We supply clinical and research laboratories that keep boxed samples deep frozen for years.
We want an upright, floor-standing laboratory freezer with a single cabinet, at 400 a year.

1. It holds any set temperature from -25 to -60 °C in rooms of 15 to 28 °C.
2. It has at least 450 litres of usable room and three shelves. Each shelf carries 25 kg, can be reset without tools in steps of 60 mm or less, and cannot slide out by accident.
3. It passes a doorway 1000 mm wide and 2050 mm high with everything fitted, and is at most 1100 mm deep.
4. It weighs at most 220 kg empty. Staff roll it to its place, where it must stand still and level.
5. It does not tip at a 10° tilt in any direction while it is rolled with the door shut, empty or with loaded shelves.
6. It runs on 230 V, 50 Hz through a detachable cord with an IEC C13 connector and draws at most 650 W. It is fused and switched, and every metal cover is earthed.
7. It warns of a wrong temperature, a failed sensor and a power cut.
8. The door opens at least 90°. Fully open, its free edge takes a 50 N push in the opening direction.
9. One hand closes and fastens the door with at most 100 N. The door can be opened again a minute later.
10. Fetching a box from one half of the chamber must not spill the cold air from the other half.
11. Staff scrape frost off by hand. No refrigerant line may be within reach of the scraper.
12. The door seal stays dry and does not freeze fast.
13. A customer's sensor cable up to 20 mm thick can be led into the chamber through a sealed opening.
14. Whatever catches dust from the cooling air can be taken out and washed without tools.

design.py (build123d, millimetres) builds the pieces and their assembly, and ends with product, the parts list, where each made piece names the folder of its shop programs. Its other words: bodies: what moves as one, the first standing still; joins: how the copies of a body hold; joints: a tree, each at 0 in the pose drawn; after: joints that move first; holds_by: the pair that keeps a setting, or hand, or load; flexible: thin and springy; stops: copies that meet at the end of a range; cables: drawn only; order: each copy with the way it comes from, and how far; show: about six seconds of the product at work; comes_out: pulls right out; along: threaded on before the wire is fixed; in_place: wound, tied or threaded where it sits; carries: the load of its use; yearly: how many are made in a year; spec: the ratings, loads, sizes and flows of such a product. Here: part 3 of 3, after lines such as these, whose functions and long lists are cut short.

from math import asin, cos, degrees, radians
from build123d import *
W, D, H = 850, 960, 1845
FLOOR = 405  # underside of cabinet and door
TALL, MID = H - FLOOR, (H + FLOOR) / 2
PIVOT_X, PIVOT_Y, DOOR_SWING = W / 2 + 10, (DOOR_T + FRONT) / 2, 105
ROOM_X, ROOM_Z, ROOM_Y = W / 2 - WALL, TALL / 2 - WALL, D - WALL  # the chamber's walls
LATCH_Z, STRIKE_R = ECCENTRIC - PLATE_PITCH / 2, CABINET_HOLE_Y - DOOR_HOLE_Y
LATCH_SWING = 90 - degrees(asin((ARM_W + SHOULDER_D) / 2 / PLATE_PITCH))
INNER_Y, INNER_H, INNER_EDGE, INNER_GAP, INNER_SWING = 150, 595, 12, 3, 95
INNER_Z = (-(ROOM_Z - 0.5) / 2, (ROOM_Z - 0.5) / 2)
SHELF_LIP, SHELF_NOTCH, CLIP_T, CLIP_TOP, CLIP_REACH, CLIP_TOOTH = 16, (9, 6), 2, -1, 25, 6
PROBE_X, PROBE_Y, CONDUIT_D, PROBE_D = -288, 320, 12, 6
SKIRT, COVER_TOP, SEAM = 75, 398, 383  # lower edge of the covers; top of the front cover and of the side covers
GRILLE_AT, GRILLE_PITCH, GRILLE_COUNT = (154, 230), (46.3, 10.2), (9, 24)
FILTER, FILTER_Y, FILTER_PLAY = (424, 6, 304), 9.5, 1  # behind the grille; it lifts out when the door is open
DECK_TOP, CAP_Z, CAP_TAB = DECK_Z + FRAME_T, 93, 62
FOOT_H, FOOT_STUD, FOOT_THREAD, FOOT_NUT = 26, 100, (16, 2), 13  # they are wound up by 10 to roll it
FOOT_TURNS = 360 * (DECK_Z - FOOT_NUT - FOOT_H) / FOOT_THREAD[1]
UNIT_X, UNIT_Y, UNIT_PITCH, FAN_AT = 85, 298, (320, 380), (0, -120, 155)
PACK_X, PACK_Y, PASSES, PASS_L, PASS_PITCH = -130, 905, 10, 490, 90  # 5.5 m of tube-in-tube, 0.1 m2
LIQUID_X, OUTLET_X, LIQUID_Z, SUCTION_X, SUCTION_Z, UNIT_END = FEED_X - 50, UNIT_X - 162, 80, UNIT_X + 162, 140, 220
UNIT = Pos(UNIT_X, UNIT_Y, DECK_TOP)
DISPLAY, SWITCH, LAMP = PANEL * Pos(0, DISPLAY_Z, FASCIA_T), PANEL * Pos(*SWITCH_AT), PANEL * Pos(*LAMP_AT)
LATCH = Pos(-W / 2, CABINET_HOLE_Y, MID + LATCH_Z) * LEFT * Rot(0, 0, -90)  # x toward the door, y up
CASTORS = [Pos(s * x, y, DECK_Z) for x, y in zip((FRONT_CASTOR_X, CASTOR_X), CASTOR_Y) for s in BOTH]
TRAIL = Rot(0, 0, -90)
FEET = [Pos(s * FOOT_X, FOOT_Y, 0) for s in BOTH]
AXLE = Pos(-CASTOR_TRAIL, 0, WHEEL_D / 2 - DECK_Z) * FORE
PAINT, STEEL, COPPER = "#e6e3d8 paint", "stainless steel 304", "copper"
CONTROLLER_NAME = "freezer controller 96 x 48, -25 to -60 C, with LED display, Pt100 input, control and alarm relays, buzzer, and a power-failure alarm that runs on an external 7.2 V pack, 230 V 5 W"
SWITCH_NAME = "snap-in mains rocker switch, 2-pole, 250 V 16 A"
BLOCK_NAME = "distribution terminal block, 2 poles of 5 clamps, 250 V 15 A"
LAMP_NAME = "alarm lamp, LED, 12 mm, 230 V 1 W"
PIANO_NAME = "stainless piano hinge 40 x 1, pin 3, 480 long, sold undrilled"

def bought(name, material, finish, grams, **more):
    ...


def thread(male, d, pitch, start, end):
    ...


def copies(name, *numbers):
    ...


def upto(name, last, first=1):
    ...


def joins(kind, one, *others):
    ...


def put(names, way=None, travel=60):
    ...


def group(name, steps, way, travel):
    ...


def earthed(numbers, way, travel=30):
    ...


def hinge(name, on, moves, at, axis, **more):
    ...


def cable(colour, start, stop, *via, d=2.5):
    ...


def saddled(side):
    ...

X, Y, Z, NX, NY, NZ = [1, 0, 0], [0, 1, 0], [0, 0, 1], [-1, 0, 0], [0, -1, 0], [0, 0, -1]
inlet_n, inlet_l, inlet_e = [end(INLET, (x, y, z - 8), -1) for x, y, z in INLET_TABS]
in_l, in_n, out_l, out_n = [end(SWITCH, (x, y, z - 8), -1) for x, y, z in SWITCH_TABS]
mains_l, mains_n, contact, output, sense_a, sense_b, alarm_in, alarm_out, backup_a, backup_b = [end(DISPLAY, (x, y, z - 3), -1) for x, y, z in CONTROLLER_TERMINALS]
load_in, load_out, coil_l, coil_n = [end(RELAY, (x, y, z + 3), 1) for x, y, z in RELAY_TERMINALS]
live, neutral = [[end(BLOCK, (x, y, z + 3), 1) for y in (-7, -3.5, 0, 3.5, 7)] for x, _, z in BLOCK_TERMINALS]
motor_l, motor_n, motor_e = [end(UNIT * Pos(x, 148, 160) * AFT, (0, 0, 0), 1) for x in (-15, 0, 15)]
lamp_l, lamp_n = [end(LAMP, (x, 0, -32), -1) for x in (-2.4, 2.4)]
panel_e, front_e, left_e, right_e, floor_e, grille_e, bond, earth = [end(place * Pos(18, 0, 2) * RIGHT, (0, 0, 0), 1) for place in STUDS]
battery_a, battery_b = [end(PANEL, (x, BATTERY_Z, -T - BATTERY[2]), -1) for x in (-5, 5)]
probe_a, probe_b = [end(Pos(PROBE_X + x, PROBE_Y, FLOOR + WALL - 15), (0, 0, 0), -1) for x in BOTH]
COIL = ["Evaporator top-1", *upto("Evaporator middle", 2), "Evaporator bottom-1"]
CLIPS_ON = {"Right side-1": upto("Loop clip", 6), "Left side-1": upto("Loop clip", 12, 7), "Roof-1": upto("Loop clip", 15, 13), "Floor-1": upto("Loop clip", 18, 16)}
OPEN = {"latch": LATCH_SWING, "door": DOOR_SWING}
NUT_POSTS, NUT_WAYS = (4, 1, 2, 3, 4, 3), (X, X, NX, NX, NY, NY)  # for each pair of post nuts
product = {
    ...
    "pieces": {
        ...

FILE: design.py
        "Block terminals": bought(BLOCK_NAME, "brass", "nickel", 7),
        "Cable saddle": bought("self-adhesive cable saddle 20 x 20, with its tie", "pa66", "white plastic", 2),
        "Earth stud": bought("weld stud M4 x 16, ISO 13918 PT, copper-plated steel", "mild steel S235", COPPER, 1.4, threads=thread(True, 4, 0.7, 0, -15)),
        "Toothed washer": bought("toothed lock washer M4, DIN 6798 A", "spring steel", "zinc steel", 0.1),

        "Earth tag": bought("crimp ring terminal M4, 1.5-2.5 mm2", COPPER, "tin", 1),
        "Inlet": bought("IEC appliance inlet C14, 10 A, with fuse, snap-in, 1 mm panel", "pa6", "black plastic", 17),  # slow 10 A fuse; the coated grille is 0.94 thick
        "Switch": bought(SWITCH_NAME, "pa66", "black plastic", 12),
        "Rocker": bought(SWITCH_NAME, "pa66", "black plastic", 4),
        "Controller": bought(CONTROLLER_NAME, "abs", "#1c2833 plastic", 190),
        "Controller clip": bought("panel mounting clip 96 x 48", "abs", "grey plastic", 9),
        "Controller digits": bought(CONTROLLER_NAME, "acrylic", "#6f8ea6, lit", 0.3),
        "Controller terminals": bought(CONTROLLER_NAME, "zinc steel", "zinc steel", 7),
        "Alarm lamp": bought(LAMP_NAME, "brass", "nickel", 15, threads=thread(True, 12, 1, 0, -30)),
        "Lamp lens": bought(LAMP_NAME, "pc", "dark red plastic", 0.2),
        "Lamp nut": bought("thin brass nut M12 x 1", "brass", "nickel", 2, threads=thread(False, 12, 1, 0, 2.5)),
        "Probe": bought("Pt100 temperature probe 6 x 80, two leads", STEEL, STEEL, 12),
        "Foil patch": bought("self-adhesive aluminium foil patch, 50 mm", "aluminium", "aluminium", 0.5),
        "Port bung": bought("ribbed silicone bung for a 25 mm port", "silicone", "grey rubber", 25),
        "Relief valve": bought("freezer vacuum relief valve 25 mm", "abs", "white plastic", 20),
        "Knob": bought("ball knob with brass insert DIN 319 E25, M6, black", "phenolic plastic", "black plastic", 13, threads=thread(False, 6, 1, 0, 9)),
        "Magnetic catch": bought("stainless-cased neodymium magnetic catch 46 x 14, 4 kg", "neodymium magnet in stainless steel", STEEL, 22),
        "Piano wall leaf": bought(PIANO_NAME, STEEL, STEEL, 130),
        "Piano door leaf": bought(PIANO_NAME, STEEL, STEEL, 110),
        "Hinge bush": bought("flanged plain bush 8 x 10 x 10, flange 15, plastic", "filled pa6 with solid lubricant", "grey plastic", 0.6),
    },
    "bodies": {
        "cabinet": ["Deck-1"],
        "door": ["Door skin-1", "Door liner-1", "Door foam-1", "Handle-1", "Strike sleeve-1", "Strike ring-1", "Strike washer-1", "Strike screw-1", *upto("Door cap", 2),
                 *upto("Door anchor", 3), *upto("Backing plate", 7, 5), *upto("Handle screw", 4), *upto("Door leaf", 3), *upto("Hinge bush", 6), *upto("Hinge screw", 12, 7)],
        "roller": ["Latch strike-1"],
        "lever": ["Latch lever-1", "Knob-3", "Lever screw-1"],
        **{f"inner door {n}": [f"{name}-{n}" for name in ("Inner door", "Strike plate", "Piano door leaf", "Knob", "Knob screw")] for n in (1, 2)},
        "fan": ["Fan-1"],
        "rocker": ["Rocker-1"],
        "filter": ["Air filter-1"],
        **{f"foot {n}": [f"Levelling foot-{n}"] for n in (1, 2)},
        **{f"{part} {n}": [f"Castor {part}-{n}"] for n in (1, 2, 3, 4) for part in ("fork", "wheel")},
    },
    "joins": [
        *joins("weld", "Deck-1", *upto("Castor pad", 4), "Castor beam-1", *upto("Foot nut", 2), *upto("Post", 4), "Bulkhead-1"),
        *joins("weld", "Rail-1", "Post-1", "Post-4"), *joins("weld", "Rail-2", "Post-2", "Post-3"),
        *[[f"Post-{NUT_POSTS[n // 2]}", f"Post nut-{n + 1}", "weld"] for n in range(12)],
        *[[sheet, f"Earth stud-{n}", "weld"] for n, sheet in enumerate(["Control panel-1", "Cover cap-1", *upto("Side cover", 2), "Floor-1", "Rear grille-1", "Deck-1", "Deck-1"], 1)],
        *joins("weld", "Cover cap-1", *upto("Front nut", 2)), *joins("weld", "Top cap-1", *upto("Front nut", 4, 3)), *joins("weld", "Panel well-1", *upto("Panel nut", 4)),
        *joins("weld", "Front cover-1", "Panel well-1", "Cover cap-1", "Top cap-1", *upto("Filter guide", 2)),
        *joins("weld", "Floor-1", "Left side-1", "Right side-1"), *joins("weld", "Roof-1", "Left side-1", "Right side-1"),  # spot welds
        *[join for sheet, clips in CLIPS_ON.items() for join in joins("weld", sheet, *clips)],
        *joins("weld", "Door skin-1", *upto("Door cap", 2)),
        *joins("weld", "Liner-1", "Liner roof-1", "Liner floor-1", "Probe guard-1", *upto("Shelf strip", 4)),  # TIG seams and spot welds
        *[[f"Shelf-{n}", f"Shelf stiffener-{n}", "weld"] for n in (1, 2, 3)],
        *[join for n in (1, 2) for join in joins("weld", f"Inner door-{n}", f"Strike plate-{n}", f"Piano door leaf-{n}")],
        # The cold circuit is all copper, and brazed by torch with phosphor-copper filler, not soft-soldered
        *joins("solder", "Unit pipes-1", "Liquid line-1", "Suction line-1"),
        *joins("solder", "Liquid coupling-1", "Liquid line-1", "Riser-1"), *joins("solder", "Suction coupling-1", "Suction line-1", "Suction pipe-1"),
        *joins("solder", "Liquid coupling-2", "Riser-1", "Frame loop-1"),
        *joins("solder", "Separator bottom-1", "Separator tube-1", "Frame loop-1", "First capillary-1"), *joins("solder", "Separator top-1", "Separator tube-1", "Vapour line-1"),
        *joins("solder", "Warm header-1", "Exchanger tube-1", "Vapour line-1", "Suction pipe-1"),
        *joins("solder", "Cold header-1", "Exchanger tube-1", "Vapour line-1", "Evaporator bottom-1", "First capillary-1"),
        *[join for n in (1, 2, 3) for join in joins("solder", f"Nipple-{n}", *COIL[n - 1:n + 1])],
        *joins("solder", "Capillary plug-1", "Vapour line-1", "Final capillary-1"), *joins("solder", "Capillary plug-2", "Evaporator top-1", "Final capillary-1"),
        # Evaporator, frame loop, anchors and plates are held by adhesive tape until the foam has bonded them
        *joins("glue", "Liner-1", *COIL), *joins("glue", "Right side-1", *upto("Hinge anchor", 3)), *joins("glue", "Left side-1", "Latch anchor-1"),
        *joins("glue", "Floor-1", *upto("Backing plate", 4)), *joins("glue", "Door skin-1", *upto("Door anchor", 3), *upto("Backing plate", 7, 5)),
        *joins("glue", "Frame loop-1", *upto("Loop clip", 18)),
        # A bead of heat-conducting mastic, laid on the loop from the open front, beds it on the breakers and keeps the foam out
        *joins("glue", "Frame loop-1", *upto("Side breaker", 2), *upto("Cross breaker", 2)),
        # polyurethane adhesive
        *[[f"Inner spacer-{n}", other, "glue"] for n in (1, 2) for other in ("Liner-1", f"Outer spacer-{n}")], *joins("glue", "Exchanger tube-1", *upto("Outer spacer", 2)),
        *joins("glue", "Cabinet foam-1", "Floor-1", "Roof-1", "Left side-1", "Right side-1", "Back panel-1", "Liner-1", "Liner floor-1", "Liner roof-1",
               "Probe conduit-1", *upto("Port sleeve", 2), *upto("Hinge anchor", 3), "Latch anchor-1"),
        *joins("glue", "Door foam-1", "Door skin-1", "Door liner-1", *upto("Door anchor", 3)),
        # bedded in silicone sealant
        *joins("glue", "Side breaker-1", "Right side-1", "Liner-1"), *joins("glue", "Side breaker-2", "Left side-1", "Liner-1"),
        *joins("glue", "Cross breaker-1", "Roof-1", "Liner roof-1"), *joins("glue", "Cross breaker-2", "Floor-1", "Liner floor-1"),
        *[[f"Side {part}-{n}", f"Cross {part}-{k}", "glue"] for part in ("breaker", "gasket") for n in (1, 2) for k in (1, 2)],
        ["Door skin-1", "Door liner-1", "glue"], ["Probe conduit-1", "Probe-1", "glue"], ["Port sleeve-2", "Relief valve-1", "glue"],
        # on adhesive tape
        *joins("glue", "Control panel-1", "Bezel-1", "Fascia-1", "Alarm battery-1"), *joins("glue", "Deck-1", *upto("Cable saddle", 2)), ["Floor-1", "Foil patch-1", "glue"],
        ["Top cap-1", "Drip seal-1", "glue"], ["Suction line-1", "Lagging-1", "glue"],
        *joins("snap", "Floor-1", "Riser grommet-1", "Suction grommet-1"), ["Strike sleeve-1", "Strike ring-1", "press"],
        *[[f"{way} breaker-{n}", f"{way} gasket-{n}", "snap"] for way in ("Side", "Cross") for n in (1, 2)], ["Port sleeve-1", "Port bung-1", "press"],
        *[[f"Cabinet leaf-{n}", f"Hinge pin-{n}", "press"] for n in (1, 2, 3)],
        *[[f"Door leaf-{(n + 1) // 2}", f"Hinge bush-{n}", "press"] for n in range(1, 7)],
        ["Control panel-1", "Switch-1", "snap"], ["Rear grille-1", "Inlet-1", "snap"], ["Controller-1", "Controller clip-1", "clamp"],
        *[[f"Shelf clip-{n + 1}", f"Shelf strip-{n % 4 + 1}", "rests"] for n in range(12)],
        *[[f"Shelf-{n // 4 + 1}", f"Shelf clip-{n + 1}", "rests"] for n in range(12)],
    ],
    "joints": [
        hinge("latch", "cabinet", "lever", LATCH.position, X, range=[0, LATCH_SWING], holds_by=["Wave washer-1", "Latch lever-1"]),
        hinge("door", "cabinet", "door", (PIVOT_X, PIVOT_Y, MID), Z, range=[0, DOOR_SWING], after={"latch": LATCH_SWING}, holds_by=["Latch lever-1", "Latch strike-1"]),
        *[hinge(f"inner door {n}", "cabinet", f"inner door {n}", (ROOM_X - INNER_GAP, INNER_Y - INNER_GAP, MID + z), Z, range=[0, INNER_SWING], after=OPEN,
                holds_by=[f"Magnetic catch-{n}", f"Strike plate-{n}"]) for n, z in enumerate(INNER_Z, 1)],
        hinge("roller", "door", "roller", (LATCH * Pos(STRIKE_R, 0)).position, X),
        {"name": "filter", "type": "slide", "on": "cabinet", "moves": "filter", "at": [GRILLE_AT[0], FILTER_Y, COVER_TOP], "axis": Z,
         "range": [0, COVER_TOP - CAP_Z], "after": OPEN, "comes_out": True, "holds_by": "hand"},
        *[{"name": f"foot {n}", "type": "screw", "on": "cabinet", "moves": f"foot {n}", "at": list(place.position), "axis": Z,
           "pitch": FOOT_THREAD[1], "range": [0, FOOT_TURNS]} for n, place in enumerate(FEET, 1)],
        hinge("fan", "cabinet", "fan", (UNIT * Pos(*FAN_AT)).position, Y),
        hinge("switch", "cabinet", "rocker", (SWITCH * Pos(0, 0, 1.1)).position, X, range=[0, 16], holds_by=["Switch-1", "Rocker-1"]),
        *[hinge(f"swivel {n}", "cabinet", f"fork {n}", castor.position, Z) for n, castor in enumerate(CASTORS, 1)],
        *[hinge(f"wheel {n}", f"fork {n}", f"wheel {n}", (castor * TRAIL * AXLE).position, X) for n, castor in enumerate(CASTORS, 1)],
    ],
    "stops": [
        {"joint": "latch", "at": 0, "between": ["Latch lever-1", "Latch strike-1"]},
        {"joint": "latch", "at": LATCH_SWING, "between": ["Latch lever-1", "Latch stop-1"]},
        {"joint": "filter", "at": 0, "between": ["Air filter-1", "Cover cap-1"]},
        *[{"joint": f"foot {n}", "at": FOOT_TURNS, "between": [f"Levelling foot-{n}", f"Foot nut-{n}"]} for n in (1, 2)],
        {"joint": "door", "at": DOOR_SWING, "between": ["Door leaf-2", "Cabinet leaf-2"]},
        *[{"joint": f"inner door {n}", "at": at, "between": pair} for n in (1, 2)
          for at, pair in ((0, [f"Strike plate-{n}", f"Magnetic catch-{n}"]), (INNER_SWING, [f"Inner door-{n}", "Side breaker-1"]))],
    ],
    "cables": [
        cable("brown", inlet_l, in_l, *saddled(-1)), cable("blue", inlet_n, in_n, *saddled(1)),
        cable("green", inlet_e, earth), cable("green", bond, motor_e, ((-60, 560, 260), X)), cable("green", bond, grille_e, ((-270, 700, 170), Y)),
        cable("green", bond, panel_e, ((-215, 500, 190), NY), ((-215, 100, 174), NY)), cable("green", bond, front_e, ((-165, 480, 170), NY), ((-165, 75, 165), NY)),
        cable("green", bond, left_e, ((-330, 480, 190), NX)), cable("green", bond, right_e, ((-60, 610, 150), X), ((340, 610, 190), X)), cable("green", bond, floor_e, ((-235, 500, 280), Z)),
        cable("brown", out_l, live[0]), cable("blue", out_n, neutral[0]),
        cable("brown", live[1], mains_l), cable("blue", neutral[1], mains_n),
        cable("brown", live[2], contact), cable("black", output, coil_l), cable("blue", coil_n, neutral[2]),
        cable("brown", live[3], load_in), cable("black", load_out, motor_l, ((-60, 520, 270), X)), cable("blue", neutral[3], motor_n, ((-130, 480, 240), Y), ((-50, 540, 280), X)),
        cable("brown", live[4], alarm_in), cable("black", alarm_out, lamp_l, d=2.2), cable("blue", lamp_n, neutral[4], d=2.2),
        cable("red", battery_a, backup_a, d=1.5), cable("black", battery_b, backup_b, d=1.5),
        *[cable("white", lead, sense, ((lead[0].X, PROBE_Y, FLOOR - 20), NZ), d=1.5) for lead, sense in ((probe_a, sense_a), (probe_b, sense_b))],
    ],
    # All that the foam buries is leak-tested with nitrogen before the back panel goes on.
    # That test, and the wiring, second leak test, evacuation and charging before the side covers, have no step here
    "order": [
        put("Deck-1"), put(upto("Castor pad", 4), Z), put("Castor beam-1", NZ), put(upto("Foot nut", 2), NZ), put(upto("Earth stud", 8, 7), Z), put("Bulkhead-1", NY),
        *[step for n, way in enumerate((NY, NY, Y, Y), 1) for step in group(f"post {n}", [
            put(f"Post-{n}"), *[put(upto("Post nut", 2 * k + 2, 2 * k + 1), NUT_WAYS[k], 80) for k in range(6) if NUT_POSTS[k] == n]], way, 80)],
        put(upto("Rail", 2), Z),
        *[put([f"Castor {part}-{n}" for part in ("plate", "fork", "wheel")], NZ) for n in (1, 2, 3, 4)],
        *[{"put": [f"Castor bolt-{n + k}" for n in (0, 4, 8, 12) for k in pair], "path": [[0, 0, -21], [way * 40, 0, 0], [0, 0, -100]]}
          for pair, way in (((1, 2), -1), ((3, 4), 1))], put(upto("Castor nut", 16), Z, 300),
        put(upto("Levelling foot", 2), NZ, 130), *earthed((7, 8), Z, 300), put(upto("Cable saddle", 2), Z, 250),
        put(["Condenser-1", "Fan-1", "Compressor-1", "Unit pipes-1"], Y, 890),
        *[{"put": upto("Unit bolt", n + 1, n), "path": [[0, 0, 40], [way * 40, 0, 0], [0, 0, 300]]} for n, way in ((1, -1), (3, 1))], put(upto("Unit nut", 4), NZ, 120),
        put(["Relay-1", "Relay terminals-1"], Z, 300), put(["Terminal block-1", "Block terminals-1"], Z, 300), put(upto("Deck screw", 4), Z, 300), put(upto("Deck nut", 4), NZ, 120),
        put(["Liquid line-1", "Suction line-1"], Y, 460), put(["Liquid coupling-1", "Suction coupling-1"], Z, 100),
        *group("cabinet", [
            put("Floor-1"), put("Earth stud-5", NZ), put("Left side-1", NX), put("Right side-1", X), put("Roof-1", Z), put(upto("Loop clip", 18), Y, 30),
            put(upto("Hinge anchor", 3), NX), put("Latch anchor-1", X), put(upto("Backing plate", 4), Z),
            put(["Riser grommet-1", "Suction grommet-1"], NZ), put("Riser-1", Z, 130), put("Liquid coupling-2", NY), put("Frame loop-1", NY, 900),
            {"group": "chamber", "steps": [
                put("Liner-1"), put(copies("Shelf strip", 1, 2) + ["Probe guard-1"], X), put(copies("Shelf strip", 3, 4), NX), put("Liner floor-1", NZ), put("Liner roof-1", Z),
                *group("cold circuit", [
                    put("Vapour line-1"), {"put": ["Exchanger tube-1"], "along": "Vapour line-1"},  # nested while straight and bent as one; each has its own program
                    put("Cold header-1", NX, 90), put("Warm header-1", NZ, 100), put("Suction pipe-1", X),
                    put("Separator top-1", NZ), put("Separator tube-1", NZ), put("Separator bottom-1", NZ),
                    {"group": "coil", "steps": [put(COIL[0]), *[put(name, way, 650) for n, way in ((1, NX), (2, X), (3, NX)) for name in (f"Nipple-{n}", COIL[n])]]},
                    {"put": ["@coil"], "path": [[0, 0, -20], [0, -100, 0]]},
                    put(upto("Capillary plug", 2), NX, 20), put("Final capillary-1", NX, 30), put("First capillary-1", NZ, 40),
                    put(upto("Inner spacer", 2), X, 500), put(upto("Outer spacer", 2), Y)], Y, 700)]},  # bonded before the circuit leaves its brazing jig
            {"put": ["@chamber"], "path": [[0, 0, 105], [0, 80, 0], [0, 0, -30], [0, 820, 0]]},
            put(upto("Side breaker", 2), NY, 80), put(upto("Cross breaker", 2), NY, 80),
            put("Back panel-1", Y), put(upto("Rivet", 10), Y, 15), put(upto("Port sleeve", 2), Y, 130), put("Probe conduit-1", NZ, 130),
            {"put": ["Cabinet foam-1"], "in_place": "poured"}, put("Foil patch-1", NZ), put("Probe-1", NZ, 200), *earthed([5], NZ)], Z, 100),

        *[{"put": upto("Cabinet bolt", n + 3, n), "path": [[0, 0, -50], [way * 80, 0, 0]]} for n, way in ((1, -1), (5, 1))], put(["Port bung-1", "Relief valve-1"], Y),
        {"put": ["Lagging-1"], "in_place": "opened"},
        *group("front", [put("Front cover-1"), put("Panel well-1", Y), put(upto("Panel nut", 4), Y), put(upto("Filter guide", 2), Y),
                         *group("lower cap", [put("Cover cap-1"), put(upto("Front nut", 2), NY, 80), put("Earth stud-2", Z, 80)], NZ, 100),
                         *group("upper cap", [put("Top cap-1"), put(upto("Front nut", 4, 3), NY, 80)], Z, 100), put("Drip seal-1", Z),
                         *[{"put": [f"{name}-2"], "path": [[0, 0, 25], [0, 120, 0]]} for name in ("Earth tag", "Toothed washer", "Earth nut")]], NY, 120),
        put(upto("Front screw", 4), Y, 15), put("Air filter-1", Z, 320),
        *group("controls", [
            put("Control panel-1"), put("Earth stud-1", Y), *earthed([1], Y), put("Bezel-1", NY), put("Fascia-1", NY),
            put(["Controller-1", "Controller digits-1", "Controller terminals-1"], NY, 100), put("Controller clip-1", Y, 100), put("Alarm battery-1", Y),
            put(["Switch-1", "Rocker-1"], NY), put(["Alarm lamp-1", "Lamp lens-1"], NY), put("Lamp nut-1", Y)], NY, 120), put(upto("Panel screw", 4), NY, 30),
        *[{"put": [f"Shelf clip-{n + k}" for n in (0, 4, 8) for k in pair], "path": [[0, 0, 8.5], [way * 20, 0, 0]]} for pair, way in (((1, 2), 1), ((3, 4), -1))],
        *[step for n in (1, 2, 3) for step in ({"group": f"shelf {n}", "steps": [put(f"Shelf-{n}"), put(f"Shelf stiffener-{n}", NZ)]},
                                               {"put": [f"@shelf {n}"], "path": [[0, 0, CLIP_TOOTH + 2], [0, -800, 0]]})],
        put(upto("Magnetic catch", 2), X), put(upto("Catch rivet", 4), X, 15),
        *[step for n in (1, 2) for step in group(f"inner door {n}", [
            put(f"Inner door-{n}"), put(f"Strike plate-{n}", Y), put([f"Piano wall leaf-{n}", f"Piano door leaf-{n}"], NY),
            put(f"Knob screw-{n}", Y), put(f"Knob-{n}", NY)], NY, 120)],
        put(upto("Rivet", 16, 11), NX, 15),
        put(upto("Side gasket", 2), NY), put(upto("Cross gasket", 2), NY),
        *group("door", [
            put("Door skin-1"), put("Door cap-1", NZ), put("Door cap-2", Z),
            {"put": upto("Door anchor", 3), "path": [[-40, 0, 0], [0, 80, 0]]}, put(upto("Backing plate", 7, 5), X),
            {"put": ["Door foam-1"], "in_place": "poured"}, put("Door liner-1", Y, 80),  # the liner is laid on before the foam rises
            put("Handle-1", NX), put(upto("Handle screw", 4), NX, 15),
            *group("strike", [put("Strike sleeve-1"), put(["Strike ring-1", "Latch strike-1"], NX)], NX, 30), put("Strike washer-1", NX), put("Strike screw-1", NX, 30),
            *[step for n in (1, 2, 3) for step in group(f"hinge {n}", [
                put(f"Door leaf-{n}"), put(f"Hinge bush-{2 * n - 1}", NZ, 15), put(f"Hinge bush-{2 * n}", Z, 15), put(f"Cabinet leaf-{n}", Y), put(f"Hinge pin-{n}", Z, 90)], X, 60)],
            put(upto("Hinge screw", 12, 7), X, 25)], NY, 100),
        put(upto("Hinge screw", 6), X, 25),
        put(upto("Latch washer", 2), NX), put("Latch spacer-1", NX), *group("lever", [put("Latch lever-1"), put("Lever screw-1", X), put("Knob-3", NX)], NX, 60),
        put("Wave washer-1", NX), put(["Latch pivot-1", "Latch stop-1"], NX, 40),
        *[step for n, way, back in ((1, NX, X), (2, X, NX)) for step in group(f"side {n}", [
            put(f"Side cover-{n}"), put(f"Earth stud-{n + 2}", back), *earthed([n + 2], back)], way, 60)],
        *group("grille", [put("Rear grille-1"), put("Earth stud-6", NY), *earthed([6], NY), put("Inlet-1", Y)], Y, 60),
        put(upto("Cover screw", 4), NX, 15), put(upto("Cover screw", 8, 5), X, 15), put(upto("Cover screw", 12, 9), Y, 15),
    ],
    "show": [
        {"move": {"switch": 16}, "seconds": 0.3}, {"light": True, "move": {"fan": 720}, "seconds": 0.8, "steady": True},
        {"move": {"latch": LATCH_SWING}, "seconds": 0.6}, {"move": {"door": 100}, "seconds": 1.2}, {"move": {"inner door 2": 85}, "seconds": 0.9},
        {"move": {"inner door 2": 0}, "seconds": 0.8}, {"move": {"door": 0}, "seconds": 1.1}, {"move": {"latch": 0}, "seconds": 0.5},
    ],
    "carries": [{"on": [f"Shelf-{n}"], "newtons": 300} for n in (1, 2, 3)],
    "spec": {
        "size": [W + 50, D, H], "volts": 230, "watts": 560,
        "loads": [{"joint": "latch", "newtons": 100}, {"in": "Separator tube-1", "bar": 25}, {"in": "Exchanger tube-1", "bar": 15}],
        "flows": [{"of": "refrigerant", "bar": 25, "bore": 0.5, "in": [LIQUID_X, PACK_Y, FLOOR + 15], "out": [SUCTION_X, PACK_Y, FLOOR + 15]}],
    },
}
